**Hand-over note: robot arm for machine tending**

The customer supplies automation to builders of lathes and machining centres, who put it into their own cells under their own name. They need a six-axis industrial robot arm that loads and unloads parts, about 800 a year.

**Work**
- Payload 12 kg, gripper included. Its centre lies up to 80 mm ahead of the tool flange and 50 mm off the flange's axis.
- Reach 1,504 mm from the base's turning axis to the wrist centre.
- A hard stop loads the payload's centre with 350 N, downward.
- Repeatability ±0.05 mm.
- The arm serves machines on both sides, so the base turns through at least 300°. The three main axes each reach 220°/s.
- If power fails, the arm must hold its load.

**Fit**
- The builders' stands have four M16 threads on a 250 mm square.
- The base, sockets included, stays within 330 mm wide and 500 mm long.
- The arm weighs at most 125 kg, because it is lifted in with the shop's small crane.
- Grippers bolt to an ISO 9409-1-40-4-M6 flange.
- Grippers need three air lines (two of 6 mm, one of 8 mm) and at least 24 signal wires, available on the forearm.
- The control cabinet exists already and stands apart. It feeds 200 V servo motors and 24 V brakes through one machine cable.

**Surroundings**
- Coolant spray, chips and oil mist. The builders ask for IP65.
- No cable or hose may hang outside the arm. Machine doors have torn them off before.

The builders' fitters do the service on site. Processes and suppliers are open.

**Design reasoning**

## What the payload asks of each axis

The worst hold is the arm stretched out level. With the wrist turned for the worst, the payload hangs 1,364 + √(175² + 50²) = 1,546 mm from J2 and 946 mm from J3. It weighs 12 × 9.81 = 118 N. For the arm's own weight I take 300 N m at J2 and 90 N m at J3, estimates to be confirmed by weighing. In a hard stop everything counts three times.

| Axis | Hold, N m | Rated | Hard stop, N m | Peak |
|---|---|---|---|---|
| J2 | 300 + 182 = 482 | 535 | 900 + 541 = 1,441 | 1,500 |
| J3 | 90 + 112 = 202 | 230 | 270 + 331 = 601 | 610 |
| J4, J5 | 118 × 0.182 = 21 | 51, 33 | 350 × 0.182 = 64 | 127, 73 |
| J6 | 118 × 0.05 = 6 | 11 | 350 × 0.05 = 18 | 34 |

The wrist's own weight comes on top at J5, where a hard stop leaves 73 − 64 = 9 N m for three times its moment; it is to be weighed too.

J1 turns about the vertical, so weight puts no torque on its drive. Its 490 N m rated and 1,225 N m peak go into acceleration.

## Reach, and a way through for the harness

The links are 140 mm forward to J2, a 600 mm upper arm, a 145 mm elbow offset and 750 mm to the wrist: 140 + 600 + √(145² + 750²) = 1,504 mm.

All leads and hoses must run inside, so the bundle's size decides the layout. It is 33 mm across at J1 and about 20 mm at J4.

| Choice | Taken | Alternative | Why it loses |
|---|---|---|---|
| J1 drive | Hollow reducer, motor beside the axis | Motor on the axis | Its shaft fills the hole that the 33 mm bundle needs |
| J2 drive | Cycloidal reducer, flange Ø183 | Strain-wave unit | J4's Ø110 unit is rated 51 N m; with torque growing as the cube of size, 482 N m needs about Ø230 |
| Forearm axis | 145 mm above J3 | Through J3 | J3's 80 mm square motor lies across the harness's way, and reach drops to 1,490 mm |
| J6 motor | In the wrist | In the elbow, with shafts through J4 | The shafts take the 25 mm bore that the bundle uses |
| Links | Cast aluminium, mostly 6 to 9 mm walls | Welded steel | Equal stiffness needs 7 × 70/210 = 2.3 mm, nearly the same mass, plus welded-in rings at every reducer |

## Drives from base to wrist

**J1.** A 1.5 kW motor stands inside the base, which keeps the footprint small. A 26-tooth pinion drives a 64-tooth wheel on a 53:1 reducer, 130:1 in all. A tube of 38 mm bore keeps the harness off the gears.

**J2 and J3.** Motors of 1.5 kW and 750 W lie on their axes, with reducers of 141:1 and 121:1. At 3,000 rpm the larger gives 4.8 N m, and 4.8 × 141 × 0.8 is about 540 N m at J2. At 253°/s it runs at 253/6 × 141 = 5,950 rpm.

**J4.** A 400 W motor drives a hollow 50:1 strain-wave unit by a 36:54 belt. The forearm turns in a separate crossed roller bearing. The payload tilts it with 350 × 0.638 = 223 N m; with the forearm's weight I estimate 330, and 370 at J3's peak torque. At rest the bearing takes 42 kN × 0.101/2 = 2,120 N m.

**J5 and J6.** A 200 W motor in the forearm drives J5 by a belt and a 50:1 unit. The 100 W J6 motor sits on its axis in the wrist, also at 50:1.

## Joints that must not slip

Links are held to their reducers by friction. J2 has twelve M10 screws on Ø104: 12 × 24 kN × 0.15 × 0.052 m = 2,250 N m, against a peak of 1,500. Hardened washers spread the 24 kN to 110 MPa on the aluminium. A pilot centres each joint. At all axes but J5 a dowel in a radial slot sets the angle; the slot keeps it from fighting the pilot. J5's dowel sits in a round hole.

At J1 the pinion leaves a 96° gap in the screw circle. I expect the joint to open slightly there at J2's peak, so an O-ring lies in the output's face. That keeps the grease in, but doesn't relieve the screws beside the gap: their fatigue load is to be worked out before release.

## Ends of travel

J1's dog meets a steel block in a rubber sleeve at 171.5°. At peak torque that is 1,225/0.171 = 7.2 kN. The block sits 6 mm deep in a pocket, so the pocket takes the side load. J2 meets a rubber bumper and J3 an acetal block. Neither is shown to stop a full-speed run; the energy, and the forces on both pieces and the castings behind them, must be calculated before release. J4 to J6 have no hard stops; the controller limits them.

## Harness without a loose loop

The bundle rises through J1, crosses to a flat cable box on the shoulder's far side and enters the upper arm on the J2 axis. It leaves on the J3 axis, passes a second box and runs through J4. Saddles hold it in every link up to the forearm, so each free length takes one joint's twist. It is in three parts, joined by a connector in each box. J6's two leads make a slack loop round the J5 pivot under the forearm cover.

The forearm has two 15-pole sockets and three air fittings.

## Pieces and how 800 a year makes them

| Pieces | Material | Process | What it asks of the shape |
|---|---|---|---|
| Base, shoulder, upper arm, elbow, forearm, wrist housing | Aluminium A356 | Sand casting with cores, milling | Draft, even walls, 2.5 mm stock at seats |
| Nine covers | PC-ABS | Injection moulding | 3 mm walls, about 1° draft, screw wells |
| J1 wheel and pinion | 16MnCr5 | Hobbing, case-hardening | Room for the hob to run out |
| Cable tube at J1, J4 shaft, wrist pivot, tool flange | C45 | Turning; bearing and seal seats ground | Shoulders and lead-ins |
| J4, J5 and J6 motor plates | Aluminium 6061-T6 | Cutting and milling; turning at J6 | Pilots and screws from few set-ups |
| Hatches, panel, cable plates, bracket | DC01 or S235 | Laser cutting, one bend | Flat outlines |
| Gaskets | NBR | Die cutting | Flat sheet, 1 mm |
| J2 bumper, J1 buffer, J2 and J3 lip seals | NBR | Rubber moulding | Simple parting; the lips are stretched off the mould |
| J3 stop, J4 tube bush | Acetal | Milling, turning | None special |
| J1 stop | S235 | Milling | Counterbores for its screws |
| J4 cable tube | Aluminium 6061-T6 | Sawing from drawn tube | One plain diameter |
| Relay board | FR4 | Etching, soldering | Flat board |

Pressure die casting can't form the closed hollows. Motors with brakes and encoders, reducers, bearings, belts, seals, connectors and fittings are bought.

## Building it, and getting back in

1. Fit out the base, set the shoulder with its reducer on it, and add the J1 motor from below.
2. Fit the connector panel with the base's harness.
3. Add J2 and the upper arm, then the elbow with J3.
4. Fit the J4 reducer, bearing and motor; tension the belt, with a meter held through the hatch, then bolt on the forearm.
5. Add forearm ports, wrist, J5, J6 and flange.
6. Join the harness in the cable boxes and close the covers.

The J4 motor comes out behind the elbow's rear cover. J1's motor comes out downward, so changing it means lifting the arm off its stand. A question to the customer: can the stands be left open under the base, so that it comes out there?

## Check against the brief

| Target | Verdict |
|---|---|
| 12 kg at the given offsets | Not shown until the links are weighed: J2 is at 90% of rating on estimates. Above 535 − 182 = 353 N m of own weight it needs lighter links or a larger motor |
| Reach 1,504 mm | Met, 1,504 mm |
| 350 N hard stop | To be tested: J3 uses 99% of its peak, and casting stresses need strain gauges. If own weight exceeds (610 − 331)/3 = 93 N m at J3, (1,500 − 541)/3 = 320 N m at J2 or 9/3 = 3 N m at J5, that reducer must grow |
| ±0.05 mm | To be tested |
| Turn 300° | Met, 340°; the crushable J1 buffer may bring it down to 300°, but no lower |
| 220°/s on main axes | Met by rating: 270, 253 and 290°/s |
| Holds without power | To be tested; every motor has a brake |
| Four M16 on 250 mm; ISO flange | Met |
| Base 330 × 500 mm | Met, about 295 × 440 mm |
| 125 kg | To be weighed; about 110 kg expected |
| Air lines and 24 wires | Met: hoses of 6, 6 and 8 mm, 30 wires |
| Nothing hanging outside | Met |
| IP65 | To be tested, with a water jet on the lip seals at the cable boxes |
| 200 V motors and 24 V brakes on one machine cable | Met at the arm, with one socket for both; the customer must say whether the cabinet's plug, drives and encoder signals match |
| Service on site | Partly met: changing J1's motor means lifting the arm off its stand |
| 800 a year | Processes suit it; not costed |

Trade-offs, of which I accept only the matched fits; the others stay open:
- **J1 gear play.** Each gear is thinned 0.03 mm: 0.06/48/53 × 1,504 = 0.0355 mm at the wrist, a large share of the repeatability. The reducers' lost motion is to be added to it; if the total is too much, the gears must be paired for less play, or reducers with less lost motion chosen.
- **J1 stop.** It is meant to hold the drive's torque, which sums for the block, its screws and the dog must still show, but not a full-speed run at full reach. The controller's limits and the brakes must act first. If they fail, the arm swings on toward people, so a crushable buffer must replace the rubber sleeve and stop that run alone. Its stroke, the block and the dog are to be worked out and tested; it may take up to (340 − 300)/2 = 20° a side from the turn.
- **Lip seals.** They close the 2 mm gaps between the cable boxes and the turning arm. Felt would stop dust and spray there, but hardly a water jet. The rubber lips run in recesses 5 mm deep in the hubs, so the arm gets no wider. Each seal is 8 mm high in 5 + 2 = 7 mm, which presses its lip by 1 mm. Play in the cable plates' screw holes can shift it by 0.25/36.6 × 181 = 1.2 mm at J2 and 0.25/30 × 147 = 1.2 mm at J3; it has 2.5 mm of room. How lips and aluminium wear among fine chips is to be tested.
- **Fits.** Each forearm's pilot is matched in depth, to nip the J4 bearing's inner ring by 0.03 mm.
- **Castings.** Small voids are possible in thick places, so the first ones are to be cut open.

## No release with this J1 stop

The model that follows still has it. The crushable buffer isn't drawn yet, and that holds up the release, as do the sums still owed for J1's screws and for the stops at J2 and J3.

design.py (build123d, millimetres) builds the pieces and their assembly, and ends with product, the parts list, where each made piece names the folder of its shop programs. Its other words: bodies: what moves as one, the first standing still; joins: how the copies of a body hold; joints: a tree, each at 0 in the pose drawn; couples: gears, screws, belts and cables; cables: drawn only; order: each copy with the way it comes from, and how far; show: about six seconds of the product at work; stands: false if it is held, hung or bolted down; mounted: what a wall, door or bench holds; yearly: how many are made in a year; spec: the ratings, loads, sizes and flows of such a product; drives: what moves each axis; tools: tool points with their payload. Part 1 of 6:

FILE: design.py
"""Six-axis industrial robot arm, 12 kg payload, 1,504 mm reach."""

import math
from collections import defaultdict
from functools import cache
from itertools import accumulate
from typing import NamedTuple

from build123d import *


# ---------------------------------------------------------------- axes
SHOULDER_AHEAD, SHOULDER_HIGH = 140, 475
UPPER_ARM, ELBOW_OFFSET, FOREARM, TO_FLANGE = 600, 145, 750, 95
POSE = {"J1": -15, "J2": -29, "J3": 134, "J4": 0, "J5": 35, "J6": 0}
RANGE = {"J1": (-170, 170), "J2": (-90, 150), "J3": (0, 170), "J4": (-190, 190), "J5": (-120, 120), "J6": (-360, 360)}
DRAFT = math.tan(math.radians(1.1))
STOCK, WALL, COVER_WALL, SEAM = 2.5, 6, 3, 0.5
GASKET, GASKET_SET = 1, 0.8  # free and squeezed
PLAY, LEAD_IN = 0.03, 0.5  # off the diameter of every pilot; chamfer at every seat
TIGHT, JOURNAL, FLOAT = 0.02, 0.01, 0.5  # off a pressed hole; onto a bearing's shaft, ISO 286 k5; end float of its outer ring in an H7 seat
TUBE_GRIP, WHEEL_GRIP = 0.08, 0.06  # interference of the J1 cable tube and of the J1 wheel
BUSH_GRIP, BUFFER_GRIP = 0.08, 0.4  # interference of the J4 tube's bush and of the J1 buffer
SLOT_FLOAT = 1  # a clocking dowel's room along its slot, either way
MARK_HALF, MARK_DEEP = 2.1, 2.5  # the grooves that line up at an axis's zero

# ---------------------------------------------------------------- base
BASE_R, BASE_TOP, FOOT_TOP, FOOT_HALF, FOOT_BACK, BOLT_SQUARE = 142, 244, 34, 145, -152, 250
BOX_BACK, BOX_HALF, BOX_ROOF, WAIST, BOX_ROUND = -266, 106, 223, (-129, 112, -28), (-191, 56, 50)
FOOT_RELIEF, RELIEF_HALF, TRACK_FLOOR, TRACK, ZERO_MARK = 5, 92, 234, (152, 226), -150
BASE_INSET, COVER_LIP = COVER_WALL + 2, 131  # the casting lies so far inside its cover; the cover's mouth under the shoulder
CAST_TOP = BASE_TOP - BASE_INSET
SIDE_TAB, SIDE_SCREWS, SIDE_SEAT = (-251, -219, 14), [(-235, 24), (-231, 233)], 1  # x from, x to and foot; x and z; depth of their seats
FOOT_TABS, FOOT_TAB_R, FOOT_NOTCH = [(-97, 129), (94, 132)], 7, (-263, -253, 17)
EARTH_HOLE = (-72, -135)
DECK_LOW, DECK_TOP, GEAR_FLOOR, J1_MOTOR_FACE = 192, 206, 184, 163
DECK_HAUNCH = 5  # it runs the deck's underside into the wall
MODULE, WHEEL_TEETH, PINION_TEETH, GEAR_LOW, GEAR_WIDE = 1.5, 64, 26, 187, 15
J1_MOTOR_X = -MODULE * (WHEEL_TEETH + PINION_TEETH) / 2
J1_TUBE_D, J1_TUBE_BORE, J1_TUBE_LOW, J1_HUB_D = 45, 38, 168, 58
BACKLASH = 0.03  # off each gear's teeth; the pair loses 0.036 at full reach
J1_STOP, J1_STOP_SUNK, J1_STOP_PAD = (-192, -160, 10, 252), 6, (-198, -155, 20)  # x from and to, half width, top; depth of its pocket
J1_BUFFER_END, J1_MEETS, BOTTOM_THICK = 4, 171.5, 2  # the buffer's wall at its ends, and the angle at which the dog lies flat on it
BOX_WINDOW, PANEL, PANEL_THICK = (-84, 84, 28, 218), (-101, 101, 8, 240), 4
MAIN_SOCKET, PANEL_AIR, PANEL_SIGNAL = (0, 98, 66, 38), [(26, 52), (46, 52), (67, 56)], [(-62, 52), (-28, 52)]  # y and z on the panel
BOARD, BOARD_HIGH, BOARD_HOLES, BOARD_THICK, STANDOFF, STANDOFF_D = (140, 64), 176, (130, 54), 1.6, 10, 4.2
BASE_RUN, BASE_CLAMP_AT, BRACKET_THICK, BRACKET_HALF, BRACKET_TOP = 70, (-178, 35), 4, 12, 76  # height of the harness, its clamp and bracket
J1_FILLER, J1_DRAIN, J1_BLOCK, GEAR_ROOM = (67, 197.5), 173, 46, 104  # the filler's angle and height, the drain's height, half the block over the motor
FILLER_BOSS, DRAIN_BOSS = 9, 24  # radius of the rib round the filler; length of the boss behind the foot's plug, where the drain's pipe ends
BOARD_PORTS, BOARD_INLET = [(20 * k - 50, -16) for k in range(6)], (0, 18)

# ---------------------------------------------------------------- shoulder
RING_R, RING_LOW, RING_TOP, J1_CASE_FACE = 139, 246, 280, 256
DRUM_R, DRUM_TIP, DRUM_FACE, J2_MOTOR_FACE, J2_CASE_FACE = 104, 99, 12, -60, -14
COVER_LINE = [(-72, -103), (-52, -114), (30, -114), (98, J2_MOTOR_FACE)]  # the motor cover's seam, seen from above
SKIRT_TOP, SKIRT_CONE = 312, (113, 354)
DROP_FACE, DROP_FACE_R, DROP_SLANT, DROP_TAIL, DROP_SIDE = -226, 680, 43, (28, 368), 620
DROP_ROWS = [(-113, 132, 99), (-230, 67, 24)]  # y, radius at the nose, radius at the tail
FIN_CORNER, FIN_FACE, FIN_TILT, TAIL_R = (-5, 488, 12), (92, -169, 565), (0.04, -0.16), 73
CAP_TOP, CAP_FRONT, CAP_CORNER, CAP_SLOPE = 378, 80, 26, 14
CROWN_BLEND, CAP_BLEND, CAP_CREST, SKIRT_WELL = 5, 5, 20, [(0, 0, 6), (20, 0, 13)]  # round the motor cover's crown, round the cap's top and across it; the flared pocket at the cover's lowest screw
TOWER = (-24, 46, 82, 154, 392)  # x from, x to, y from, y to, top
TUNNEL, TIP_RELIEF = (-12, 33, 313, 362), (5, 2)  # the cable plate covers its mouth all round; diameter and depth of the room for a cover screw's tip under it
J1_OUTLET, J1_PASSAGES = (120, 271.5, 70), (43, 6)  # the grease outlet's angle, height and inner end; circle and radius of the ways through the reducer
POCKET_END, NECK_BLEND = 100, 12  # the motor pocket leaves a neck of 26 under the drum; radius of the blends on both its sides
DOG_HALF, DOG_REACH, DOG_LOW = 9, 183, 239
LIFT_BOSS = (-10, -95, 497, 15)  # x, y, top, radius
LIFT_SCOOP = [(0, 0, 0, 16), (7, 4, 12, 20.5), (18, 4, 24, 21), (44, 3, 48, 17)]  # x, y and z from the boss's top, and radius; a DIN 580 M10 eye turns in it
BUMPER, BUMPER_THICK, BUMPER_LIP = (-12, 44, 77, 148), 7, 7
SLEEVE_D, SLEEVE_FLANGE = 7, 1  # steel sleeves take the screws' preload in the bumper and the J3 stop
ABUTMENT, ABUTMENT_THICK, J2_MEETS = (94, 126, 122), 10, 151.2  # the forward stop: y from and to, and reach along the arm; the angle at which the arm meets its rubber
CABLE_PLATE, SHOULDER_CABLE_TOP, ELBOW_CABLE_TOP = 4, 198, 220
CABLE_SEAT, GROMMET_D = 4, 70  # floor under the cable covers' screws, the plates' holes on J2 and J3
SEAL_SUNK, SEAL_ROOM = 5, 8  # depth of the recess in which each plate's lip seal runs, and its width round the hub's mouth

# ---------------------------------------------------------------- upper arm
ARM_PARTING, J2_HUB_CREASE, J2_HUB_FAR, J3_HUB_FAR = 98, 50, 152, 174
J2_HUB_R, J2_HUB_TIP, J3_HUB_R, J3_HUB_TIP = 98, 78, 79, 58
J2_HUB_MOUTH, J3_HUB_MOUTH, J2_WEB, J3_WEB = 64, 46, 30, 44
ELBOW_FACE, JOINT_GAP = 28, 1
# height above J2, rear and front edge, rear and front crease, near and far side
ARM_ROWS = [(-10, -74, 79, -50, 54, 33, 143), (55, -70, 100, -44, 75, 38, 145), (120, -61, 104, -35, 72, 44, 146), (185, -57, 92, -33, 61, 51, 147),
            (250, -60, 74, -38, 46, 55, 147), (315, -72, 56, -48, 29, 54, 148), (380, -86, 41, -60, 15, 50, 150), (445, -96, 35, -69, 7, 44, 152),
            (510, -95, 43, -69, 12, 37, 154), (565, -83, 57, -59, 27, 33, 154), (610, -62, 62, -42, 38, 32, 152)]
ARM_BEVEL, ARM_WALL = 19, 7
ARM_ROOT, ARM_ROOT_WALL = 120, 9  # up to that height the shank has a thicker wall, which runs on round the J2 hub
J2_HUB_RIM, J3_HUB_RIM = 23, 10  # depth of the rims round the hubs' mouths; J2's keeps its hub round when J1 swings the arm
ARM_LIFT, ARM_LIFT_FLARE = (47, 122, 392, 13), 9  # face, y, z, radius; its foot blends into the shank
ARM_GATE = (113, 82)  # x and z of the flat on the front stop pad
ARM_EARTH_AT = (0, 18)  # in the J2 hub
ARM_RUN, ARM_RUN_Y, ARM_CLAMP_ALONG = ((19, 150), (-29, 440)), 92, 132  # x and z of the ends of the harness's run through the shank, its y, and its saddle's place on it
ARM_HATCH_R, ARM_WINDOW_R, ARM_RIM, ARM_HATCH_FACE, HATCH_THICK = 45, 32, 18, 151, 3  # over the saddle; the window is round and has a deep rim, since J1 twists the shank
GREASE_PORT = (150, 39, 8, 14)  # angle on the J3 hub, y, thread, countersink
J3_STOP, J3_STOP_SLOT = (-46, 8, 489, 511, 8, 30), (-33, -5, 8)  # x, z and y, each from and to; x from and to, depth

# ---------------------------------------------------------------- elbow and forearm
NOSE, NOSE_HALF, NOSE_TAPER, FLAT_HALF, BEVEL = 313, 66, 205, 40, 26
ELBOW_R, ELBOW_BACK, ELBOW_CORNER, REAR_SEAM, REAR_COVER_LOW, ELBOW_SIDE = 78, -80, 50, -31, 22, 69
THROAT, BELLY_R = (158, -7, -74), 850
EGG_SEAM, EGG_FACE, EGG_RIM = -82, -185, 10
EGG_ROOT, EGG_BASE, EGG_TOP = (76, 73, 41, 190), (75, 70, 33, 170), (65, 54, 31, 150)  # radius, height and radius of the crown, radius of the flanks
RELIEF_R, RELIEF_HIGH = 85, 104
J3_MOTOR_FACE, J3_CASE_FACE, J3_RING_R = -50, 2, 74
GUSSET_FACE, GUSSET_TOP = -44, 52  # it ties the elbow's near wall and its belly to the J3 drum
DUCT, DUCT_R, DUCT_BORE, DUCT_END = (24, ELBOW_OFFSET), 37, 46, J3_HUB_FAR + 2
HATCH, HATCH_FACE, THIN_PLATE = (38, 133, 104, 183), -68, 1.5
J4_MOTOR, J4_MOTOR_TURN, J4_PLATE, J4_BELT, J4_CASE_FACE = (-21, -45.7), 72, (60, 72), 80, 272
J4_ROLLER, J4_ROLLER_FACE, J4_SHOULDERS = (80, 120, 16), 302, (90, 111)  # crossed roller bearing RE 8016: its sizes, its front face, and what abuts its two rings
J4_RING, J4_RING_SCREWS, J4_NIP = (61, 35, 5), (65.5, 6), 0.1  # its clamp ring's half width, corners and thickness; the screws' radius and angle off each corner; the outer ring stands so proud
J4_INPUT, J4_INNER_SEAL, J4_INPUT_DEPTHS, CIRCLIP = (45, 58, 7), (30, 40, 4), (56, 67), 2  # the input's 6809 bearing and outer seal, its inner seal, and the depths of the first two
J4_KEY_ROOM = 4  # radius of the groove over the J3 drum, through which a key reaches the J4 motor's lowest screw
BULKHEAD, J4_MOTOR_ROOM = (94, 104), 70  # ahead of the belt, so that a finger reaches it through the hatch, and thick enough to feed its posts; milled clear round the motor
J4_SHAFT_D, J4_SHAFT_BORE, J4_TUBE_D = 35, 29, 27
J4_BUSH, FOREARM_BORE = (34, 37, 5), 40  # seat, flange and its length, of the cable tube's bush; the hole in the forearm's web
J4_SLIDE, J5_SLIDE = 0.75, 1.5  # each motor shifts so far either way, to tension its belt
FOREARM_WEB, FORK_R, COVER_START, COVER_SEAM, FORK_GAP, FORK_ROOT, FOREARM_CAMBER = 330, 53, 503, 47, 33, 650, 9000
J5_MOTOR_X, J5_MOTOR_FACE, J5_BELT, J5_PLATE_THICK, BELT_COVER_TOP = 585, 62, 81, 5, 92
BELT_PITCH, BELT_WIDE, J4_TEETH, J5_TEETH = 3, 9, (36, 54), (32, 48)  # HTD 3M
AIR_PORTS, SIGNAL_PORTS = [(425, 10), (445, 10), (435, -13)], [(474, 18), (474, -18)]
PORT_FIELDS, FIELD_DEEP = [(423, 434, 24, 35), (436, 447, 24, 35), (429, 441, -36, -25), (491, 499, 12, 24), (491, 499, -24, -12)], 0.8  # sunk beside the ports; x and z, each from and to
FOREARM_HATCH, FOREARM_WINDOW, FOREARM_HATCH_FACE, FOREARM_CLAMP_X = (337, 498, -37, 37), (350, 485, -31, 31), 67, 366  # on the far side, opposite the ports
SADDLE_POST = 5.5  # radius of the posts under the forearm's saddle: slim, so that the wall feeds them
LABEL, COVER_STUDS, COVER_NOTCH = (590, 712, -19, 19), (641, 36), (46, 4)  # the notch in the cover's nose shows the J5 zero mark: how far ahead of J5, and half its width
ELBOW_STUDS, FOREARM_STUDS, STUD_APART = [(77, 69), (291, 69)], [(332, 69), (525, 68)], 32  # x and height of the tapped bosses on top

# ---------------------------------------------------------------- wrist
WRIST_HALF, WRIST_HIGH, WRIST_NOSE, WRIST_NOSE_R, WRIST_TAIL, WRIST_TAIL_R = 31, 47, 71, 43, -77, 31
WRIST_FLAT, WRIST_PLUG_SUNK = 56, 1.7  # its sides are milled so far ahead, and the plugs' heads lie flush: all of it clears the fork by 2
PIVOT_D, PIVOT_BORE, PIVOT_SPIGOT, PIVOT_SEAL, WRIST_WEB = 50, 26, 38, (60, 4), 4.5
LOOP_Y, LOOP_CLAMP_AT, LOOP_END, LOOP_LEAD, LOOP_APART = -54, (680, 24.5), (4, -35.5), 4, 5  # the J6 leads' slack loop: its plane, its clamp, x and y of its grommet, their diameter and distance
J6_PLATE_THICK, J6_MOUTH = 3, 41  # the J6 motor's plate, and the reducer's mouth, which lets the wave generator in
FLANGE_BASE, FLANGE_BASE_D, FLANGE_D, FLANGE_RECESS, FLANGE_PCD = 85, 68, 50, 25, 40  # ISO 9409-1-40-4-M6


class Servo(NamedTuple):
    square: int
    corner: int
    pilot: int
    pcd: int
    screw: int
    flange: int
    shaft: int
    reach: int
    length: int
    brake: int
    encoder: int


class Cycloidal(NamedTuple):
    body: int
    back: int
    flange: int
    thick: int
    case_bolts: tuple  # size, count, pitch circle
    output: int
    reach: int
    output_bolts: tuple
    bore: int


class Wave(NamedTuple):
    steps: list  # the case's radius and depth behind the output face
    output: int
    core: int
    seat: int
    cup: float
    cup_end: int
    race: int  # depth at which the output bearing ends
    case_bolts: tuple
    output_bolts: tuple


# Motors and reducers have the sizes that catalogues give for their class
SERVOS = {1500: Servo(90, 116, 80, 100, 6, 10, 19, 40, 152, 34, 22), 750: Servo(80, 104, 70, 90, 6, 8, 19, 40, 128, 32, 22),
          400: Servo(60, 80, 50, 70, 5, 7, 14, 28, 120, 32, 22), 200: Servo(60, 80, 50, 70, 5, 7, 14, 25, 102, 32, 22),
          100: Servo(40, 51, 30, 46, 3, 5, 8, 25, 100, 30, 22)}
WATTS = {"J1": 1500, "J2": 1500, "J3": 750, "J4": 400, "J5": 200, "J6": 100}
CYCLOIDALS = {"J1": Cycloidal(180, 12, 222, 16, (8, 12, 204), 190, J1_CASE_FACE - DECK_TOP, (10, 10, 136), 62),
              "J2": Cycloidal(152, 27, 183, 14, (8, 12, 168), 130, DRUM_FACE + 4 - J2_CASE_FACE, (10, 12, 104), 34),
              "J3": Cycloidal(108, 31, 133, 12, (6, 12, 121), 94, ELBOW_FACE + 4 - J3_CASE_FACE, (10, 8, 68), 34)}
# The strain wave units are of sizes 25, 20 and 17; J4's has no output bearing, and turns in the RE 8016 (30 kN dynamic, 42 kN static, on a circle of 101)
# That bears 420 N m of tilt at 0.28 of its dynamic rating, and 2,100 N m at rest; the payload at 3 g asks 330, and J3's peak torque 370
WAVES = {"J4": Wave([(55, 30), (55, 38), (44, 38), (44, 52), (33, 52), (33, 68)], 80, 45, 0, 32, 46, 28, (5, 8, 100), (5, 8, 60)),
         "J5": Wave([(35, 2), (35, 16), (43, 16), (43, 23), (35, 23), (35, 40), (16, 40), (16, 43)], 56, 25.5, 32, 25.5, 35, 12, (4, 8, 78), (5, 8, 27)),
         "J6": Wave([(42, 5), (42, 14), (35, 14), (35, 18), (26, 18), (26, 42)], 66, 26, 33, 21, 34, 15, (3, 6, 76), (3, 8, 59))}
RATIO = {"J1": 53, "J2": 141, "J3": 121, "J4": 50, "J5": 50, "J6": 50}
J1_OUTPUT_ANGLES, J6_CASE_ANGLES = [side * (28 + 26 * k) for side in (1, -1) for k in range(5)], (45, 90, 135, 225, 270, 315)
J5_CASE_ANGLES, J5_SQUARE, J5_SPIGOT, J5_INPUT = [45 + 90 * k + side * 10 for k in range(4) for side in (1, -1)], 72, 14, (12, 24, 6)  # its flange's flats, its output's pilot, and its input's 6901 bearings
J1_FACE_RING, J1_FACE_GROOVE = (183, 1.5), (2, 1.2)  # bore and cord of the O-ring in J1's output face, which seals over the pinion, where no bolt can stand; its groove's width and depth
MOTOR_SEALS = {SERVOS[1500]: (20, 35, 5), SERVOS[100]: (9, 16, 4)}  # the motors that close the grease rooms of J1 and J6 have shaft seals
SOCKETS = {"Large motor plug": (22, 16), "Motor plug": (12, 10), "Encoder plug": (None, 10), "Tool plug": (None, 12), "Harness plug": (36, 28)}  # oblong for 200 V and round for the signals, so that no plug fits another's
KEYS = {8: (3, 1.2), 12: (4, 1.5), 14: (5, 2), 19: (6, 2.5), J1_HUB_D: (10, 3)}  # ISO 773 width, and height over the shaft

# ISO 261 pitch, ISO 273 clearance hole, ISO 4762 head and key
PITCH = {3: 0.5, 4: 0.7, 5: 0.8, 6: 1, 8: 1.25, 10: 1.5, 12: 1.75, 16: 2}
CLEAR = {3: 3.4, 4: 4.5, 5: 5.5, 6: 6.6, 8: 9, 10: 11, 16: 18}
HEAD = {3: (5.5, 2.5), 4: (7, 3), 5: (8.5, 4), 6: (10, 5), 8: (13, 6), 10: (16, 8), 16: (24, 14)}
WASHERS = {5: (5.3, 10, 1), 10: (10.5, 20, 2)}  # ISO 7089, hardened to 300 HV

SIDE = Plane.XZ  # outlines in x and z; heights run toward the viewer, along -y
END = Plane.YZ  # outlines in y and z; heights run along x
X, Y, Z = Vector(1, 0, 0), Vector(0, 1, 0), Vector(0, 0, 1)


# ================================================================ outlines and plain bodies
def polar(r, degrees):
    return Vector(r * math.cos(math.radians(degrees)), r * math.sin(math.radians(degrees)))


def around(r, count, start=0):
    return [tuple(polar(r, start + 360 * k / count))[:2] for k in range(count)]


def corners(points, radius):
    """The corner circles of a polygon that runs anticlockwise; a third number is that corner's own radius."""
    circles = []
    for k, point in enumerate(points):
        a, b, c = (Vector(*points[(k + n) % len(points)][:2]) for n in (-1, 0, 1))
        u, v = (b - a).normalized(), (c - b).normalized()
        r = math.copysign(point[2] if len(point) > 2 else radius, u.cross(v).Z)
        centre = b + Z.cross(u + v) * (r / (1 + u.dot(v)))
        circles.append((centre.X, centre.Y, r))
    return circles


def oblong(x0, x1, y0, y1, radius):
    return corners([(x0, y0), (x1, y0), (x1, y1), (x0, y1)], radius)


def spans(circles):
    """A smooth outline round circles (x, y, r), anticlockwise; r is negative in a hollow, and a fourth number is the radius of the flank to the next.
    Gives each line or arc as its start, the outward normals at both ends, and its centre and radius."""
    links = []
    for (x0, y0, r0, *flank), (x1, y1, r1, *_) in zip(circles, circles[1:] + circles[:1]):
        a, b = Vector(x0, y0), Vector(x1, y1)
        gap, u = (b - a).length, (b - a).normalized()
        if flank:
            da, db = flank[0] - r0, flank[0] - r1
            along = (gap**2 + da**2 - db**2) / (2 * gap)
            centre = a + u * along + Z.cross(u) * math.copysign(math.sqrt(da**2 - along**2), flank[0])
            links.append((a + (a - centre) * (r0 / da), (a - centre) / da, (b - centre) / db, centre, flank[0]))
        else:
            lean = (r0 - r1) / gap
            normal = u * lean - Z.cross(u) * math.sqrt(1 - lean**2)
            links.append((a + normal * r0, normal, normal, None, 0))
    out = []
    for (x, y, r, *_), before, link in zip(circles, links[-1:] + links, links):
        out += [(Vector(x, y) + before[2] * r, before[2], link[1], Vector(x, y), r), link]
    return out


def turn_of(n0, n1, r):
    """Degrees through which an arc of an outline turns."""
    angle = math.degrees(math.atan2(n0.cross(n1).Z, n0.dot(n1)))
    return angle % 360 if r > 0 else -(-angle % 360)


def outline(circles, inset=0, height=0, at=Plane.XY):
    """The outline as a wire, drawn in by inset."""
    parts, edges = spans(circles), []
    for (start, n0, n1, centre, r), (end, *_) in zip(parts, parts[1:] + parts[:1]):
        a, b = start - n0 * inset + Z * height, end - n1 * inset + Z * height
        if centre is None:
            edges.append(Edge.make_line(a, b))
        else:
            edges.append(Edge.make_three_point_arc(a, centre + n0.rotate(Axis.Z, turn_of(n0, n1, r) / 2) * (r - inset) + Z * height, b))
    return at * Wire(edges)


def swept(circles, profile, at=Plane.XY):
    """A solid whose edge follows profile, rows of (inset, height), all round the outline; a row of four numbers first names a point on an arc."""
    parts, faces = spans(circles), []
    for (start, n0, n1, centre, r), (end, *_) in zip(parts, parts[1:] + parts[:1]):
        spot = lambda inset, height: start - n0 * inset + Z * height
        for a, b in zip(profile, profile[1:]):
            edge = Edge.make_line(spot(*a[-2:]), spot(*b)) if len(b) == 2 else Edge.make_three_point_arc(spot(*a[-2:]), spot(*b[:2]), spot(*b[2:]))
            if centre is None:
                faces.append(Face.extrude(edge, end - start))
            else:
                faces.append(Face.revolve(edge, abs(turn_of(n0, n1, r)), Axis(centre, Z if r > 0 else -Z)))
    solid = Solid(Shell(faces + [Face(outline(circles, *profile[k][-2:])) for k in (0, -1)]))
    return at * solid.fix()


def slab(circles, low, high, at=Plane.XY, inset=0):
    return Solid.extrude(Face(outline(circles, inset, low, at)), at.z_dir * (high - low))


def drafted(circles, low, parting, high, at=Plane.XY, inset=0):
    """Full size at the parting, and leaning in from there both ways."""
    return swept(circles, [(inset + abs(h - parting) * DRAFT, h) for h in sorted({low, high, min(max(parting, low), high)})], at)


def block(x0, x1, y0, y1, z0, z1):
    return Solid.make_box(x1 - x0, y1 - y0, z1 - z0, Plane((x0, y0, z0)))


def turned(profile, at=Plane.XY):
    """A solid of revolution about the plane's normal, from (radius, height) corners."""
    return at * Solid.revolve(Face(Wire.make_polygon([(r, 0, h) for r, h in profile])), 360, Axis.Z)


def barrel(profile, at=Plane.XY):
    return turned([(0, profile[0][1]), *profile, (0, profile[-1][1])], at)


def along_y(x, z):
    return Plane((x, 0, z), x_dir=X, z_dir=Y)


def rod(r, low, high, at=Plane.XY):
    return barrel([(r, low), (r, high)], at)


def rounded_edge(inset, height, radius, way=1):
    """Profile rows for an edge of that radius between a wall and the face at height."""
    dip = radius * (1 - math.sqrt(0.5))
    return [(inset, height - way * radius), (inset + dip, height - way * dip, inset + radius, height)]


def spaced(circles, inset, count, start=0):
    """Spots at even steps round an outline."""
    wire = outline(circles, inset)
    return [tuple(wire.position_at((start + k) / count))[:2] for k in range(count)]


def facing(way, level, u=0, v=0):
    """The plane at that level of an axis, looking that way; its x and y are the other two axes in order, y reversed where the hand requires."""
    normal = {"X": X, "Y": Y, "Z": Z}[way[1]]
    first, second = [a for a in (X, Y, Z) if a != normal]
    return Plane(normal * level + first * u + second * v, x_dir=first, z_dir=normal if way[0] == "+" else -normal)


def seen(way, spots):
    """Spots given along the other two axes, as that way's plane has them."""
    return [(u, v if way in ("+X", "-Y", "+Z") else -v) for u, v in spots]


def on_spots(at, spots):
    return [at.shift_origin(at.from_local_coords((u, v, 0))) for u, v in spots]


def grid(us, vs):
    return [(u, v) for u in us for v in vs]


# ================================================================ machined features
class Cut(NamedTuple):
    """One machined feature. The plane's normal points to the spindle; metal goes from `above` over the plane to `depth` under it."""
    kind: str
    name: str
    at: Plane
    size: tuple
    depth: float = 0
    above: float = 0
    spots: tuple = ((0, 0),)


def flat(name, way, level, u0, u1, v0, v1, above=STOCK + 4, corner=10):
    (_, a), (_, b) = seen(way, [(0, v0), (0, v1)])
    return Cut("flat", name, facing(way, level), (u0, u1, min(a, b), max(a, b), corner), 0, above)


def disc(name, at, d, inner=0, above=STOCK + 1):
    return Cut("disc", name, at, (d, inner), 0, above)


def seat(name, at, d, depth):
    """A fine bore with a lead-in."""
    return Cut("seat", name, at, (d,), depth, STOCK + 1)


def drilled(name, at, spots, d, depth, above=1):
    return Cut("drill", name, at, (d,), depth, above, spots)


def sunk(name, at, spots, d, above=STOCK + 1):
    return Cut("sink", name, at, (d,), 0, above, spots)


def tapped(name, at, spots, m, depth, pitch=None, above=1):
    return Cut("tap", name, at, (m, pitch or PITCH[m]), depth, above, spots)


def reamed(name, at, spots, d, depth):
    return Cut("ream", name, at, (d,), depth, 1, spots)


def ported(name, at, m, depth, mouth):
    """A countersunk hole for a plug, drilled in a jig."""
    return Cut("port", name, at, (m, PITCH[m], mouth), depth, 2)


def metal_of(cut):
    """The solids that a feature takes away."""
    if cut.kind == "flat":
        return [slab(oblong(*cut.size), 0, cut.above, cut.at)]
    r = cut.size[0] / 2
    if cut.kind == "slot":
        return [slab([(way * cut.size[1], 0, r) for way in (-1, 1)], -cut.depth, cut.above, cut.at)]
    if cut.kind == "disc" and cut.size[1]:
        return [turned([(cut.size[1] / 2, 0), (r, 0), (r, cut.above), (cut.size[1] / 2, cut.above)], cut.at)]
    if cut.kind == "seat":
        profile = [(r, -cut.depth), (r, -LEAD_IN), (r + LEAD_IN, 0), (r + LEAD_IN, 0.01)]
    elif cut.kind == "tap":
        core = r - cut.size[1] / 2
        profile = [(core, -cut.depth - 2 * cut.size[1]), (core, -cut.depth), (r, -cut.depth), (r, cut.above)]
    elif cut.kind == "ream":
        profile = [(r - 0.1, -cut.depth - 1), (r - 0.1, -cut.depth), (r, -cut.depth), (r, cut.above)]
    elif cut.kind == "port":
        core, mouth = r - cut.size[1] / 2, cut.size[2] / 2
        point = core / math.tan(math.radians(59))
        return [turned([(0, -cut.depth - point), (core, -cut.depth), (core, -4 * r), (r, -4 * r), (r, r - mouth), (mouth + cut.above, cut.above), (0, cut.above)], cut.at)]
    else:
        profile = [(r, -cut.depth), (r, cut.above)]
    return [barrel(profile, at) for at in on_spots(cut.at, cut.spots)]


def machined(casting, cuts):
    with BuildPart() as piece:
        add(casting)
        for kinds in (("flat", "disc", "back"), ("seat", "sink"), ("drill", "ream", "slot", "tap", "port")):
            add([solid for cut in cuts if cut.kind in kinds for solid in metal_of(cut)], mode=Mode.SUBTRACT)
    return piece.part


class Bolts(NamedTuple):
    """A set of screws. The plane lies where the thread begins and looks toward the heads."""
    at: Plane
    spots: list
    m: int
    length: int
    grip: float
    kind: str = "Cap"
    washer: float = 0  # its share of the grip

    def taps(self, name, depth=0):
        return tapped(name, self.at, self.spots, self.m, depth or math.ceil(self.length - self.grip + 1.6 * PITCH[self.m]))

    def holes(self, name):
        return drilled(name, self.at.offset(self.grip), self.spots, CLEAR[self.m], self.grip + 1)

    def pads(self, name, d=None, above=STOCK + 1):
        return sunk(name, self.at, self.spots, d or 2 * self.m + 6, above)

    def seats(self, name, above):
        """Spot faces for the washers."""
        return sunk(name, self.at.offset(self.grip - self.washer), self.spots, WASHERS[self.m][1] + 1, above)

    def places(self):
        return [at.location for at in on_spots(self.at.offset(self.grip), self.spots)]

    def rods(self, r, low, high, taper=0):
        return [barrel([(r, low), (r + taper * (high - low), high)], at) for at in on_spots(self.at, self.spots)]


class Dowels(NamedTuple):
    """ISO 2338 pins, half in each of two pieces. The plane lies in the joint, and looks from the piece that holds them to the one that they locate."""
    at: Plane
    spots: list
    d: int
    length: int

    def holes(self, name, depth=0):
        """In the piece that they locate."""
        return reamed(name, Plane(self.at.origin, x_dir=self.at.x_dir, z_dir=-self.at.z_dir), [(u, -v) for u, v in self.spots], self.d, depth or self.length / 2 + 1)

    def slot(self, name):
        """For the last pin, which only clocks the piece: H7 wide, along the line to what centres it, the other pin or else the pilot."""
        *_, centre, pin = self.at, *on_spots(self.at, self.spots)
        return Cut("slot", name, Plane(pin.origin, x_dir=pin.origin - centre.origin, z_dir=-self.at.z_dir), (self.d, SLOT_FLOAT), self.length / 2 + 1, 1)

    def seats(self, face, pressed=True):
        """In a bought unit whose face lies at that height."""
        return pegs(self.spots, (self.d - TIGHT * pressed) / 2, face - self.length / 2 - (not pressed), face)


def washered(screws):
    thick = WASHERS[screws.m][2]
    return screws._replace(grip=screws.grip + thick, washer=thick)


def bolts(way, level, spots, m, length, grip, kind="Cap"):
    return Bolts(facing(way, level), seen(way, spots), m, length, grip, kind)


def circle_of(pattern, start=None):
    _, count, pcd = pattern
    return around(pcd / 2, count, 180 / count if start is None else start)


def motor_bolts(joint, at, length):
    servo = SERVOS[WATTS[joint]]
    return Bolts(at, around(servo.pcd / 2, 4, 45), servo.screw, length, servo.flange)


# ================================================================ screw sets
# Screws that clamp metal go in with thread locker, which also seals a tapped hole that breaks through; it isn't drawn
# Screws that clamp PC-ABS have a dry nylon patch instead, and get 0.4 N m, which presses 15 MPa under their heads
# The reducers' screws are class 12.9; by friction alone each circle holds 1.5 times its joint's peak torque and 3 times the rated one
# Under the M10 washers that takes 24 kN a screw, or 110 MPa on the casting
J2_AT, J3_AT = (SHOULDER_AHEAD, SHOULDER_HIGH), (0, UPPER_ARM)
FAR = 900  # beyond every piece
J1, J2, J3, J4, J5, J6 = *CYCLOIDALS.values(), *WAVES.values()
ARM_FACE2, ARM_FACE3 = DRUM_FACE + JOINT_GAP, ELBOW_FACE + JOINT_GAP
J4_OUTPUT, J4_MOTOR_AT = J4_ROLLER_FACE + 8, (J4_MOTOR[0], ELBOW_OFFSET + J4_MOTOR[1])
PANEL_IN = BOX_BACK - GASKET_SET
COVER_GRIP = COVER_WALL + GASKET_SET
SHOULDER_CABLE_PLAN = [(SHOULDER_AHEAD - 7, SHOULDER_HIGH + 3, 85, 600), (14, 360, 60, 600)]
ELBOW_CABLE_PLAN = [(2, 0, 57, 500), (41, 142, 56, 300)]

FOUNDATION = bolts("+Z", 0, grid((-BOLT_SQUARE / 2, BOLT_SQUARE / 2), (-BOLT_SQUARE / 2, BOLT_SQUARE / 2)), 16, 60, FOOT_TOP + 5)
FOOT_TAB_BOLTS = bolts("+Z", FOOT_TOP, [(x, way * y) for x, y in FOOT_TABS for way in (1, -1)], 4, 10, COVER_WALL, "Pan")
BOX_BOLTS = [Bolts(Plane((0, way * (BOX_HALF - COVER_WALL), FOOT_TOP), x_dir=X, z_dir=(0, way, DRAFT)), [(x, way * (FOOT_TOP - z)) for x, z in SIDE_SCREWS], 5, 10, COVER_WALL - SIDE_SEAT, "Button") for way in (1, -1)]
FOOT_PLUG = bolts("-Y", 4 - FOOT_HALF, [(-23, 22)], 8, 10, 0, "Button")
PANEL_BOLTS = bolts("-X", BOX_BACK, grid((-90, 90), (18, 123, 230)) + grid((0,), (18, 230)), 4, 12, PANEL_THICK + GASKET_SET, "Pan")
BOTTOM_BOLTS = bolts("-Z", FOOT_RELIEF, [(119, 0), (59, 103), (59, -103), (-59, 103), (-59, -103), (-172, 0)], 4, 8, BOTTOM_THICK, "Button")
J1_STOP_BOLTS = bolts("+Z", TRACK_FLOOR - J1_STOP_SUNK, [(J1_STOP[0] + 8.5, 0), (J1_STOP[1] - 8.5, 0)], 8, 25, 13)
J1_CASE_BOLTS = Bolts(facing("-Z", J1_CASE_FACE), circle_of(J1.case_bolts), J1.case_bolts[0], 30, J1.thick)
J1_OUTPUT_BOLTS = washered(bolts("-Z", DECK_TOP, [tuple(polar(J1.output_bolts[2] / 2, a))[:2] for a in J1_OUTPUT_ANGLES], J1.output_bolts[0], 30, DECK_TOP - DECK_LOW - 2))
J1_MOTOR_BOLTS = motor_bolts("J1", facing("-Z", J1_MOTOR_FACE, J1_MOTOR_X), 20)
J2_CASE_BOLTS = Bolts(facing("+Y", J2_CASE_FACE, *J2_AT), circle_of(J2.case_bolts), J2.case_bolts[0], 30, J2.thick)
J2_OUTPUT_BOLTS = washered(Bolts(facing("+Y", ARM_FACE2 + 3), circle_of(J2.output_bolts), J2.output_bolts[0], 30, J2_WEB - ARM_FACE2 - 3))
J2_MOTOR_BOLTS = motor_bolts("J2", facing("-Y", J2_MOTOR_FACE, *J2_AT), 20)
DROP_BOLTS = [bolts("-Y", level, [spot], 4, 12, COVER_WALL, "Pan") for level, spot in ((-153, (30, 514.5)), (J2_MOTOR_FACE - SEAM, (170, 384)), (J2_MOTOR_FACE - SEAM, (112, 302)))]
CAP_BOLTS = [bolts("+Z", level, spots, 4, 12, COVER_WALL, "Pan") for level, spots in ((311, [(-121, -21), (-98, 74)]), (CAP_TOP - 14, [(-47, -66)]), (CAP_TOP - 8, [(4, 64)]))]
BUMPER_BOLTS = bolts("+Z", TOWER[4], grid((-5, 37), (90, 141)), 5, 16, BUMPER_THICK + SLEEVE_FLANGE)
SHOULDER_PLATE_BOLTS = bolts("+Y", TOWER[3], grid((-18, 39), (326, 372)), 5, 12, CABLE_PLATE, "Button")
SHOULDER_CABLE_BOLTS = bolts("+Y", TOWER[3] + CABLE_PLATE, spaced(SHOULDER_CABLE_PLAN, 9, 6, 0.3), 4, 8, CABLE_SEAT, "Pan")
SCREW_OVER_TOWER = max(SHOULDER_CABLE_BOLTS.spots, key=lambda spot: spot[1])  # the lowest of them
J3_CASE_BOLTS = Bolts(facing("+Y", J3_CASE_FACE), circle_of(J3.case_bolts), J3.case_bolts[0], 25, J3.thick)
J3_OUTPUT_BOLTS = washered(Bolts(facing("+Y", ARM_FACE3 + 3, *J3_AT), circle_of(J3.output_bolts, 180 / J3.output_bolts[1] - GREASE_PORT[0]), J3.output_bolts[0], 30, J3_WEB - ARM_FACE3 - 3))
GREASE_WAY = Vector(polar(1, GREASE_PORT[0]).X, 0, polar(1, GREASE_PORT[0]).Y)
GREASE_AT = Plane(Vector(0, GREASE_PORT[1], UPPER_ARM) + GREASE_WAY * (J3_HUB_R - 1), x_dir=Y, z_dir=GREASE_WAY)
J3_MOTOR_BOLTS = motor_bolts("J3", facing("-Y", J3_MOTOR_FACE), 20)
J1_FILLER_AT = Plane(polar(BASE_R - BASE_INSET - 2.8, J1_FILLER[0]) + Z * J1_FILLER[1], x_dir=Z, z_dir=polar(1, J1_FILLER[0]))
# J1's grease goes in under the reducer, rises through it, and leaves with the air above it; the drain is piped to the plug in the foot
J1_OUTLET_AT = Plane(polar(RING_R, J1_OUTLET[0]) + Z * J1_OUTLET[1], x_dir=Z, z_dir=polar(1, J1_OUTLET[0]))
J1_DRAIN_AT = facing("-X", J1_MOTOR_X - J1_BLOCK, 0, J1_DRAIN)
FOOT_DRAIN_AT = Plane(on_spots(FOOT_PLUG.at, FOOT_PLUG.spots)[0].origin + Y * DRAIN_BOSS, x_dir=X, z_dir=Y)
LUG_THICK, TOOTHED_THICK = 1, 1
BASE_EARTH = bolts("-X", J1_MOTOR_X - J1_BLOCK, [(-22, 178)], 4, 8, TOOTHED_THICK + LUG_THICK, "Pan")
ARM_EARTH = bolts("+Y", J2_WEB, [ARM_EARTH_AT], 4, 8, TOOTHED_THICK + LUG_THICK, "Pan")
J2_GREASE_PLUGS = Bolts(J2_MOTOR_BOLTS.at, [(0, -55), (0, 55)], 8, 8, 0, "Set")
J3_GREASE_PLUG = Bolts(J3_MOTOR_BOLTS.at, [(0, -47)], 8, 8, 0, "Set")
J3_STOP_BOLTS = bolts("-Y", J3_STOP[5], grid((-26, -12), (495, 505)), 5, 25, J3_STOP[5] - J3_STOP[4] - J3_STOP_SLOT[2] + SLEEVE_FLANGE)
EGG_BOLTS = bolts("-Y", EGG_SEAM, [(70, 0), (0, 97), (-70, 0), (0, -70)], 4, 12, COVER_GRIP, "Pan")
HATCH_BOLTS = bolts("-Y", HATCH_FACE, grid((HATCH[0] + 8, HATCH[1] - 8), (HATCH[2] + 7.5, HATCH[3] - 7.5)), 4, 8, THIN_PLATE + GASKET_SET, "Pan")
REAR_BOLTS = bolts("-X", REAR_SEAM - SEAM, [(12, 195), (50, 128)], 4, 12, COVER_WALL, "Pan"), bolts("-X", -69, [(-22, 36)], 4, 8, COVER_WALL, "Pan")
ELBOW_PLATE_BOLTS = Bolts(facing("+Y", DUCT_END, *DUCT), around(30, 4, 45), 5, 12, CABLE_PLATE, "Button")
ELBOW_CABLE_BOLTS = bolts("+Y", DUCT_END + CABLE_PLATE, spaced(ELBOW_CABLE_PLAN, 9, 5, 0.3), 4, 8, CABLE_SEAT, "Pan")
J4_PLATE_BOLTS = bolts("-X", J4_PLATE[1], [(-30, 171), (28, 116), (30, 171), (-47, 146)], 5, 20, J4_PLATE[1] - J4_PLATE[0])
J4_PLATE_DOWELS = Dowels(J4_PLATE_BOLTS.at, seen("-X", [(33, 158), (-41, 157)]), 4, 12)  # they put the plate's bearing on the reducer's axis
J4_WASHER = 0.5  # the J4 motor's screws are a size under its holes, so that it can shift
J4_MOTOR_BOLTS = motor_bolts("J4", Plane((J4_PLATE[0], *J4_MOTOR_AT), x_dir=Y.rotate(Axis.X, J4_MOTOR_TURN), z_dir=-X), 16)._replace(m=4, grip=SERVOS[WATTS["J4"]].flange + J4_WASHER)
J4_CASE_BOLTS = Bolts(facing("+X", J4_CASE_FACE, 0, ELBOW_OFFSET), circle_of(J4.case_bolts), J4.case_bolts[0], 20, J4.steps[1][1] - J4.steps[0][1])
J4_RING_BOLTS = Bolts(facing("+X", J4_ROLLER_FACE - J4_NIP, 0, ELBOW_OFFSET), [spot for side in (1, -1) for spot in around(J4_RING_SCREWS[0], 4, 45 + side * J4_RING_SCREWS[1])], 5, 16, J4_RING[2] + J4_NIP)
J4_OUTPUT_BOLTS = Bolts(facing("+X", J4_OUTPUT), circle_of(J4.output_bolts), J4.output_bolts[0], 30, FOREARM_WEB - J4_OUTPUT)
FORK_PLATE_BOLTS = bolts("+X", FORK_ROOT, grid((-16, 16), (-41, 41)), 3, 8, THIN_PLATE, "Button")
COVER_SPOTS = [(x, z * way) for x, z in ((520, 50), (612, 46.5), (696, 42.5), (787, 20.5)) for way in (1, -1)]
SIDE_BOLTS = bolts("-Y", -COVER_SEAM, COVER_SPOTS, 4, 10, COVER_GRIP, "Pan")
BELT_BOLTS = bolts("+Y", COVER_SEAM, COVER_SPOTS[:6] + [(FOREARM + 43.5, 0)], 4, 10, COVER_GRIP, "Pan")
J5_PLATE_HIGH, SLOT_WASHER = J5_MOTOR_FACE + J5_PLATE_THICK - COVER_SEAM, (4.3, 9, 0.8)  # ISO 7089 washers bridge the plate's slots
J5_PLATE_BOLTS = bolts("+Y", COVER_SEAM, grid((J5_MOTOR_X - 57, J5_MOTOR_X + 43), (-25, 25)), 4, 30, J5_PLATE_HIGH + SLOT_WASHER[2])
J5_MOTOR_BOLTS = motor_bolts("J5", facing("-Y", J5_MOTOR_FACE, J5_MOTOR_X), 12)
J5_CASE_BOLTS = Bolts(facing("+Y", COVER_SEAM, FOREARM), [tuple(polar(J5.case_bolts[2] / 2, a))[:2] for a in J5_CASE_ANGLES], J5.case_bolts[0], 16, 7)
J5_OUTPUT_BOLTS = washered(Bolts(facing("-Y", WRIST_HALF), circle_of(J5.output_bolts), J5.output_bolts[0], 12, WRIST_WEB))  # driven through the pivot's seat
PIVOT_BOLTS = Bolts(facing("-Y", -WRIST_HALF), around(22, 4), 3, 25, COVER_SEAM + 3 - WRIST_HALF, "Countersunk")

LOOP_BOLT = bolts("-Y", -COVER_SEAM, [(LOOP_CLAMP_AT[0], LOOP_CLAMP_AT[1] - 11)], 4, 10, 3, "Pan")
WRIST_PLATE_BOLTS = [bolts(way, level, grid((-16, 46), (-14, 14)), 3, 6, THIN_PLATE, "Pan") for way, level in (("+Z", WRIST_HIGH), ("-Z", -WRIST_HIGH))]
WRIST_PLUGS = bolts("-Y", WRIST_PLUG_SUNK - WRIST_HALF, [(38, -39), (49, -39)], 3, 4, 0, "Button")
J6_CASE_BOLTS = Bolts(facing("+X", WRIST_NOSE), [tuple(polar(J6.case_bolts[2] / 2, a))[:2] for a in J6_CASE_ANGLES], J6.case_bolts[0], 12, 5.5)
J6_MOTOR_FACE = FLANGE_BASE - J6.steps[-1][1] - J6_PLATE_THICK
J6_MOTOR_BOLTS = motor_bolts("J6", facing("-X", J6_MOTOR_FACE + J6_PLATE_THICK), 12)._replace(grip=SERVOS[WATTS["J6"]].flange + J6_PLATE_THICK)
FLANGE_BOLTS = Bolts(facing("+X", FLANGE_BASE), circle_of(J6.output_bolts), J6.output_bolts[0], 8, 4, "Countersunk")
OUTPUT_BOLTS = {"J1": J1_OUTPUT_BOLTS, "J2": J2_OUTPUT_BOLTS, "J3": J3_OUTPUT_BOLTS, "J4": J4_OUTPUT_BOLTS, "J5": J5_OUTPUT_BOLTS, "J6": FLANGE_BOLTS}
# One dowel clocks each link on its reducer's output: its radius, angle, diameter and length
CLOCKING = {"J1": (80, 0, 8, 16), "J2": (52, 0, 8, 16), "J3": (38, 180 - GREASE_PORT[0], 8, 16), "J4": (30, 90, 4, 12), "J5": (22.5, 0, 3, 8), "J6": (17, 270, 3, 8)}
DOWELS = {joint: Dowels(OUTPUT_BOLTS[joint].at, around(r, 1, angle), d, length) for joint, (r, angle, d, length) in CLOCKING.items()}
J5_DOWEL = DOWELS["J5"]._replace(at=facing("+Y", WRIST_HALF))  # the wrist housing holds it, since no anvil gets behind the sealed unit's output
CLAMP_R, CLAMP_FOOT, CLAMP_SOLE = 17.5, 25, 2  # harness saddle: inside radius, its screws from the middle, and its feet's thickness
CLAMP_HIGH, CLAMP_HALF, LINER_SQUEEZE = CLAMP_R, 6, 0.8


def clamp_bolts(at):
    return Bolts(at, [(0, -CLAMP_FOOT), (0, CLAMP_FOOT)], 4, 6, CLAMP_SOLE, "Button")


def on_run(start, end, along, level, way=Y):
    """A plane at that level of y, so far along the harness's run between two spots (x, z)."""
    a, b = Vector(start[0], level, start[1]), Vector(end[0], level, end[1])
    return Plane(a + (b - a).normalized() * along, x_dir=b - a, z_dir=way)


# Each cable plate carries a connector between two saddles: the bundle's two ends come up through its two holes and meet there
TUNNEL_AT, SOCKET_LONG = (6, 330), 18
SHOULDER_CLAMPS = [clamp_bolts(on_run(TUNNEL_AT, J2_AT, along, TOWER[3] + CABLE_PLATE)) for along in (66, 118)]
SHOULDER_SOCKET = clamp_bolts(on_run(TUNNEL_AT, J2_AT, 85, TOWER[3] + CABLE_PLATE))
ELBOW_CLAMPS = [clamp_bolts(on_run((0, 0), DUCT, along, DUCT_END + CABLE_PLATE)) for along in (47, 103)]
ELBOW_SOCKET = clamp_bolts(on_run(DUCT, (0, 0), 66, DUCT_END + CABLE_PLATE))
BASE_CLAMP = clamp_bolts(facing("+Z", BASE_RUN - CLAMP_HIGH, *BASE_CLAMP_AT))
ARM_CLAMP = clamp_bolts(on_run(*ARM_RUN, ARM_CLAMP_ALONG, ARM_RUN_Y - CLAMP_HIGH))._replace(length=10, kind="Pan")
ARM_HATCH_AT = on_run(*ARM_RUN, ARM_CLAMP_ALONG, ARM_HATCH_FACE)
ARM_HATCH_BOLTS = Bolts(ARM_HATCH_AT, around((ARM_HATCH_R + ARM_WINDOW_R) / 2, 4), 4, 12, HATCH_THICK + GASKET_SET, "Pan")
FOREARM_CLAMP = clamp_bolts(facing("+Y", -CLAMP_HIGH - CABLE_PLATE, FOREARM_CLAMP_X))._replace(length=12, grip=CLAMP_SOLE + CABLE_PLATE, kind="Pan")
FOREARM_HATCH_BOLTS = bolts("+Y", FOREARM_HATCH_FACE, grid((FOREARM_HATCH[0] + 6.5, FOREARM_HATCH[1] - 6.5), (-24, 24)), 4, 12, HATCH_THICK + GASKET_SET, "Pan")


# ================================================================ base
def base_plan(corner=15):
    half = [WAIST, BOX_ROUND, (BOX_BACK + 4, BOX_HALF - corner, corner)]
    return [(0, 0, BASE_R), *half, *[(x, -y, r) for x, y, r in half[::-1]]]


def track(wall):
    """The sunken ring in which the stop dog runs, grown by wall."""
    inner, outer, floor = TRACK[0] - wall, TRACK[1] + wall, TRACK_FLOOR - wall
    return turned([(inner, floor), (outer, floor), (outer + 1, floor + 30), (inner - 1, floor + 30)])


def about_x(x0, x1, half, radius):
    return oblong(x0, x1, -half, half, radius)


BOTTOM_MOUTH = [(0, 0, 112), (-95, 0, 70)]
RELIEFS = {"across": (-RELIEF_HALF, RELIEF_HALF, -170, 170), "along": (-196, 175, -RELIEF_HALF, RELIEF_HALF)}


@cache
def base_skin():
    back, tail, front, rib = BOX_BACK - 4, BOX_HALF - COVER_WALL - 0.5, FOOT_HALF + STOCK, BOX_HALF - COVER_WALL
    plan = [(front, -FOOT_HALF), (front, FOOT_HALF), (FOOT_BACK, FOOT_HALF), (FOOT_BACK, tail, 4), (back, tail, 6), (back, -tail, 6), (FOOT_BACK, -tail, 4), (FOOT_BACK, -FOOT_HALF)]
    top, low = CAST_TOP + STOCK, SIDE_TAB[2]
    with BuildPart() as base:
        add(drafted(base_plan(), FOOT_TOP, FOOT_TOP, top, inset=BASE_INSET))
        add(drafted(about_x(-245, -219, rib, 6), low, low, top, inset=(low - FOOT_TOP) * DRAFT))  # ribs under the cover's side screws
        add(track(BASE_INSET), mode=Mode.SUBTRACT)
        add(drafted(about_x(*J1_STOP_PAD, 4), BOX_ROOF + 2, BOX_ROOF + 2, TRACK_FLOOR + STOCK))
        add(drafted(corners(plan, 11), -STOCK, FOOT_TOP, FOOT_TOP))
        add([drafted(oblong(x - 15, x + 15, -FOOT_HALF - 3, FOOT_HALF + 3, 2), -STOCK, FOOT_TOP, FOOT_TOP) for x in (-84, 84)])  # datum pads
        add([slab(oblong(*FOOT_NOTCH[:2], way * rib - 3, way * rib + 3, 2), FOOT_NOTCH[2], FOOT_TOP + 4) for way in (1, -1)], mode=Mode.SUBTRACT)
        split(bisect_by=END.offset(BOX_BACK - STOCK))
        add([drafted(oblong(*sides, 10), -STOCK, -STOCK, FOOT_RELIEF - STOCK, inset=STOCK) for sides in RELIEFS.values()], mode=Mode.SUBTRACT)
    return base.part


@cache
def base_room():
    """The hollow and its three mouths."""
    outside, gears = BASE_R - BASE_INSET, GEAR_ROOM / 2 - STOCK
    (plug_x, plug_z), = FOOT_PLUG.spots
    with BuildPart() as room:
        add(swept(base_plan(22), [(13, 11), (10.2, 12.2, 9, 15), (9, 22), (15, FOOT_TOP - 2), (17.5, CAST_TOP - 9), (19.4, CAST_TOP - 7)]))
        add(barrel([(TRACK[1] + 4, BOX_ROOF), (TRACK[1] + 10, BOX_ROOF + WALL), (TRACK[1] + 10, FAR)]), mode=Mode.SUBTRACT)
        add(slab(oblong(-136, 136, -136, 136, 100), 11, 22))
        add(block(-FAR, BOX_BACK + 9, -FAR, FAR, 0, FAR), mode=Mode.SUBTRACT)
        add(barrel([(outside - 11 - DECK_HAUNCH, DECK_LOW), (outside - 11, DECK_LOW - DECK_HAUNCH), (outside - 6, DECK_LOW - DECK_HAUNCH), (outside - 6, FAR)]), mode=Mode.SUBTRACT)
        add(barrel([(33, GEAR_FLOOR - 12), (37, GEAR_FLOOR - 6), (55, GEAR_FLOOR - 6), (59, GEAR_FLOOR), (59, DECK_LOW + 1)]), mode=Mode.SUBTRACT)
        add(slab(about_x(J1_MOTOR_X - J1_BLOCK, J1_MOTOR_X + J1_BLOCK, J1_BLOCK, 6), J1_MOTOR_FACE - STOCK, DECK_LOW + 1), mode=Mode.SUBTRACT)
        add(J1_STOP_BOLTS.rods(9, -13, 0), mode=Mode.SUBTRACT)
        add([slab(oblong(plug_x - 9, plug_x + 9, 0, plug_z + 9, 8), -DRAIN_BOSS, 0, FOOT_PLUG.at)] + [boss for screws in BOX_BOLTS for boss in screws.rods(7, -15, 0)], mode=Mode.SUBTRACT)
        add([slab(BOTTOM_MOUTH, -30, 20), slab(oblong(BOX_BACK + 9, -200, -85, 85, 8), 6, 20)])
        add(slab(oblong(*BOX_WINDOW, 12), BOX_BACK - 35, BOX_BACK + 20, END))
        add(barrel([(21, GEAR_FLOOR - 20), (21, GEAR_FLOOR - 5.5), (26.5, GEAR_FLOOR - 5.5), (26.5, GEAR_FLOOR + STOCK), (gears - 1, GEAR_FLOOR + STOCK), (gears, DECK_TOP + 3),
                    (102, DECK_TOP + 3), (106, DECK_TOP - 3), (outside - 17, DECK_TOP - 3), (outside - 13, DECK_TOP + 1), (outside - 13, BASE_TOP + 30)]))
        add(rod(19.5, J1_MOTOR_FACE - 10, DECK_TOP + 5, facing("+Z", 0, J1_MOTOR_X)))
        add(rod(FILLER_BOSS, GEAR_ROOM / 2 + WALL - outside, 0, J1_FILLER_AT), mode=Mode.SUBTRACT)
    return room.part


def base_cuts():
    servo, mark = SERVOS[WATTS["J1"]], Plane.XY.rotated((0, 0, ZERO_MARK)).offset(CAST_TOP - MARK_DEEP)
    motor, top = J1_MOTOR_BOLTS.at, facing("+Z", FOOT_TOP)
    return [
        flat("mounting face", "-Z", 0, BOX_BACK - 30, 175, -170, 170),
        *[flat(f"relief {way}", "-Z", FOOT_RELIEF, *sides, 9) for way, sides in RELIEFS.items()],
        flat("motor face", "-Z", J1_MOTOR_FACE, J1_MOTOR_X - 50, J1_MOTOR_X + 50, -50, 50),
        seat("motor pilot", motor, servo.pilot, 3.5),
        J1_MOTOR_BOLTS.taps("motor screws"), BOTTOM_BOLTS.taps("bottom plate screws"),
        J1_OUTPUT_BOLTS.seats("reducer bolt seats", 35), J1_OUTPUT_BOLTS.holes("reducer bolts"),
        flat("top", "+Z", CAST_TOP, BOX_BACK - 30, 165, -160, 160),
        flat("stop's pad", "+Z", TRACK_FLOOR, J1_STOP_PAD[0] - 6, J1_STOP_PAD[1] + 5, -J1_STOP_PAD[2] - 6, J1_STOP_PAD[2] + 6, STOCK + 1, 5),
        flat("stop's pocket", "+Z", TRACK_FLOOR - J1_STOP_SUNK, *J1_STOP[:2], -J1_STOP[2], J1_STOP[2], J1_STOP_SUNK + 1, 4),
        Cut("flat", "zero mark", mark, (COVER_LIP, TRACK[0] - 2, -1.6, 1.6, 1.5), 0, 6),
        seat("reducer pilot", facing("+Z", DECK_TOP + 3), J1.output, 3), DOWELS["J1"].slot("reducer dowel"),
        disc("gear room", facing("+Z", GEAR_FLOOR), GEAR_ROOM, above=DECK_TOP - GEAR_FLOOR + 1),
        disc("pinion room", facing("+Z", J1_MOTOR_FACE, J1_MOTOR_X), 45, above=DECK_TOP - J1_MOTOR_FACE + 1),
        seat("seal seat", facing("+Z", GEAR_FLOOR), 58, 7), disc("tube hole", facing("+Z", J1_MOTOR_FACE - 1), 48, above=GEAR_FLOOR - J1_MOTOR_FACE),
        J1_STOP_BOLTS.taps("stop screws", 16), FOOT_TAB_BOLTS.taps("cover screws"), *[screws.taps("cover screws") for screws in BOX_BOLTS],
        sunk("washer seats", top.offset(-1), FOUNDATION.spots, 34, 2), drilled("foundation bolts", facing("-Z", 0), FOUNDATION.spots, CLEAR[16], FOOT_TOP + 1),
        drilled("dowel holes", facing("-Z", 0), [(126, -100), (126, 100)], 8, FOOT_TOP + 1), tapped("earth screws", top, [EARTH_HOLE], 4, 9), BASE_EARTH.taps("earth screws"),
        flat("panel face", "-X", BOX_BACK, -125, 125, -20, BASE_TOP + 20, 9), PANEL_BOLTS.taps("panel screws", 12),
        flat("front datum", "+X", FOOT_HALF, -170, 170, -20, FOOT_TOP + 20),
        flat("side datum", "-Z", FOOT_TOP + 1, -115, 115, -FOOT_HALF - 22.5, -FOOT_HALF - 1.5, FOOT_TOP + 5),
        tapped("transport holes", facing("-Y", -FOOT_HALF - 1.5), [(-84, 18), (84, 18)], 10, 12),
        ported("grease filler", J1_FILLER_AT, 8, BASE_R - BASE_INSET - GEAR_ROOM / 2 + 1, 9), ported("grease drain", J1_DRAIN_AT, 8, J1_BLOCK - 19, 9),
        FOOT_PLUG.pads("plug seat", 2 * FOOT_PLUG.m + 1, 8), FOOT_PLUG.taps("plug", DRAIN_BOSS + 3),
    ]


@cache
def base_casting():
    return base_skin() - base_room()


def make_base():
    return machined(base_casting(), base_cuts())


# ================================================================ shoulder
def ear_plan():
    return [(*J2_AT, DRUM_R, 900), (*FIN_CORNER, 520), (*DROP_TAIL, TAIL_R, DROP_SIDE)]
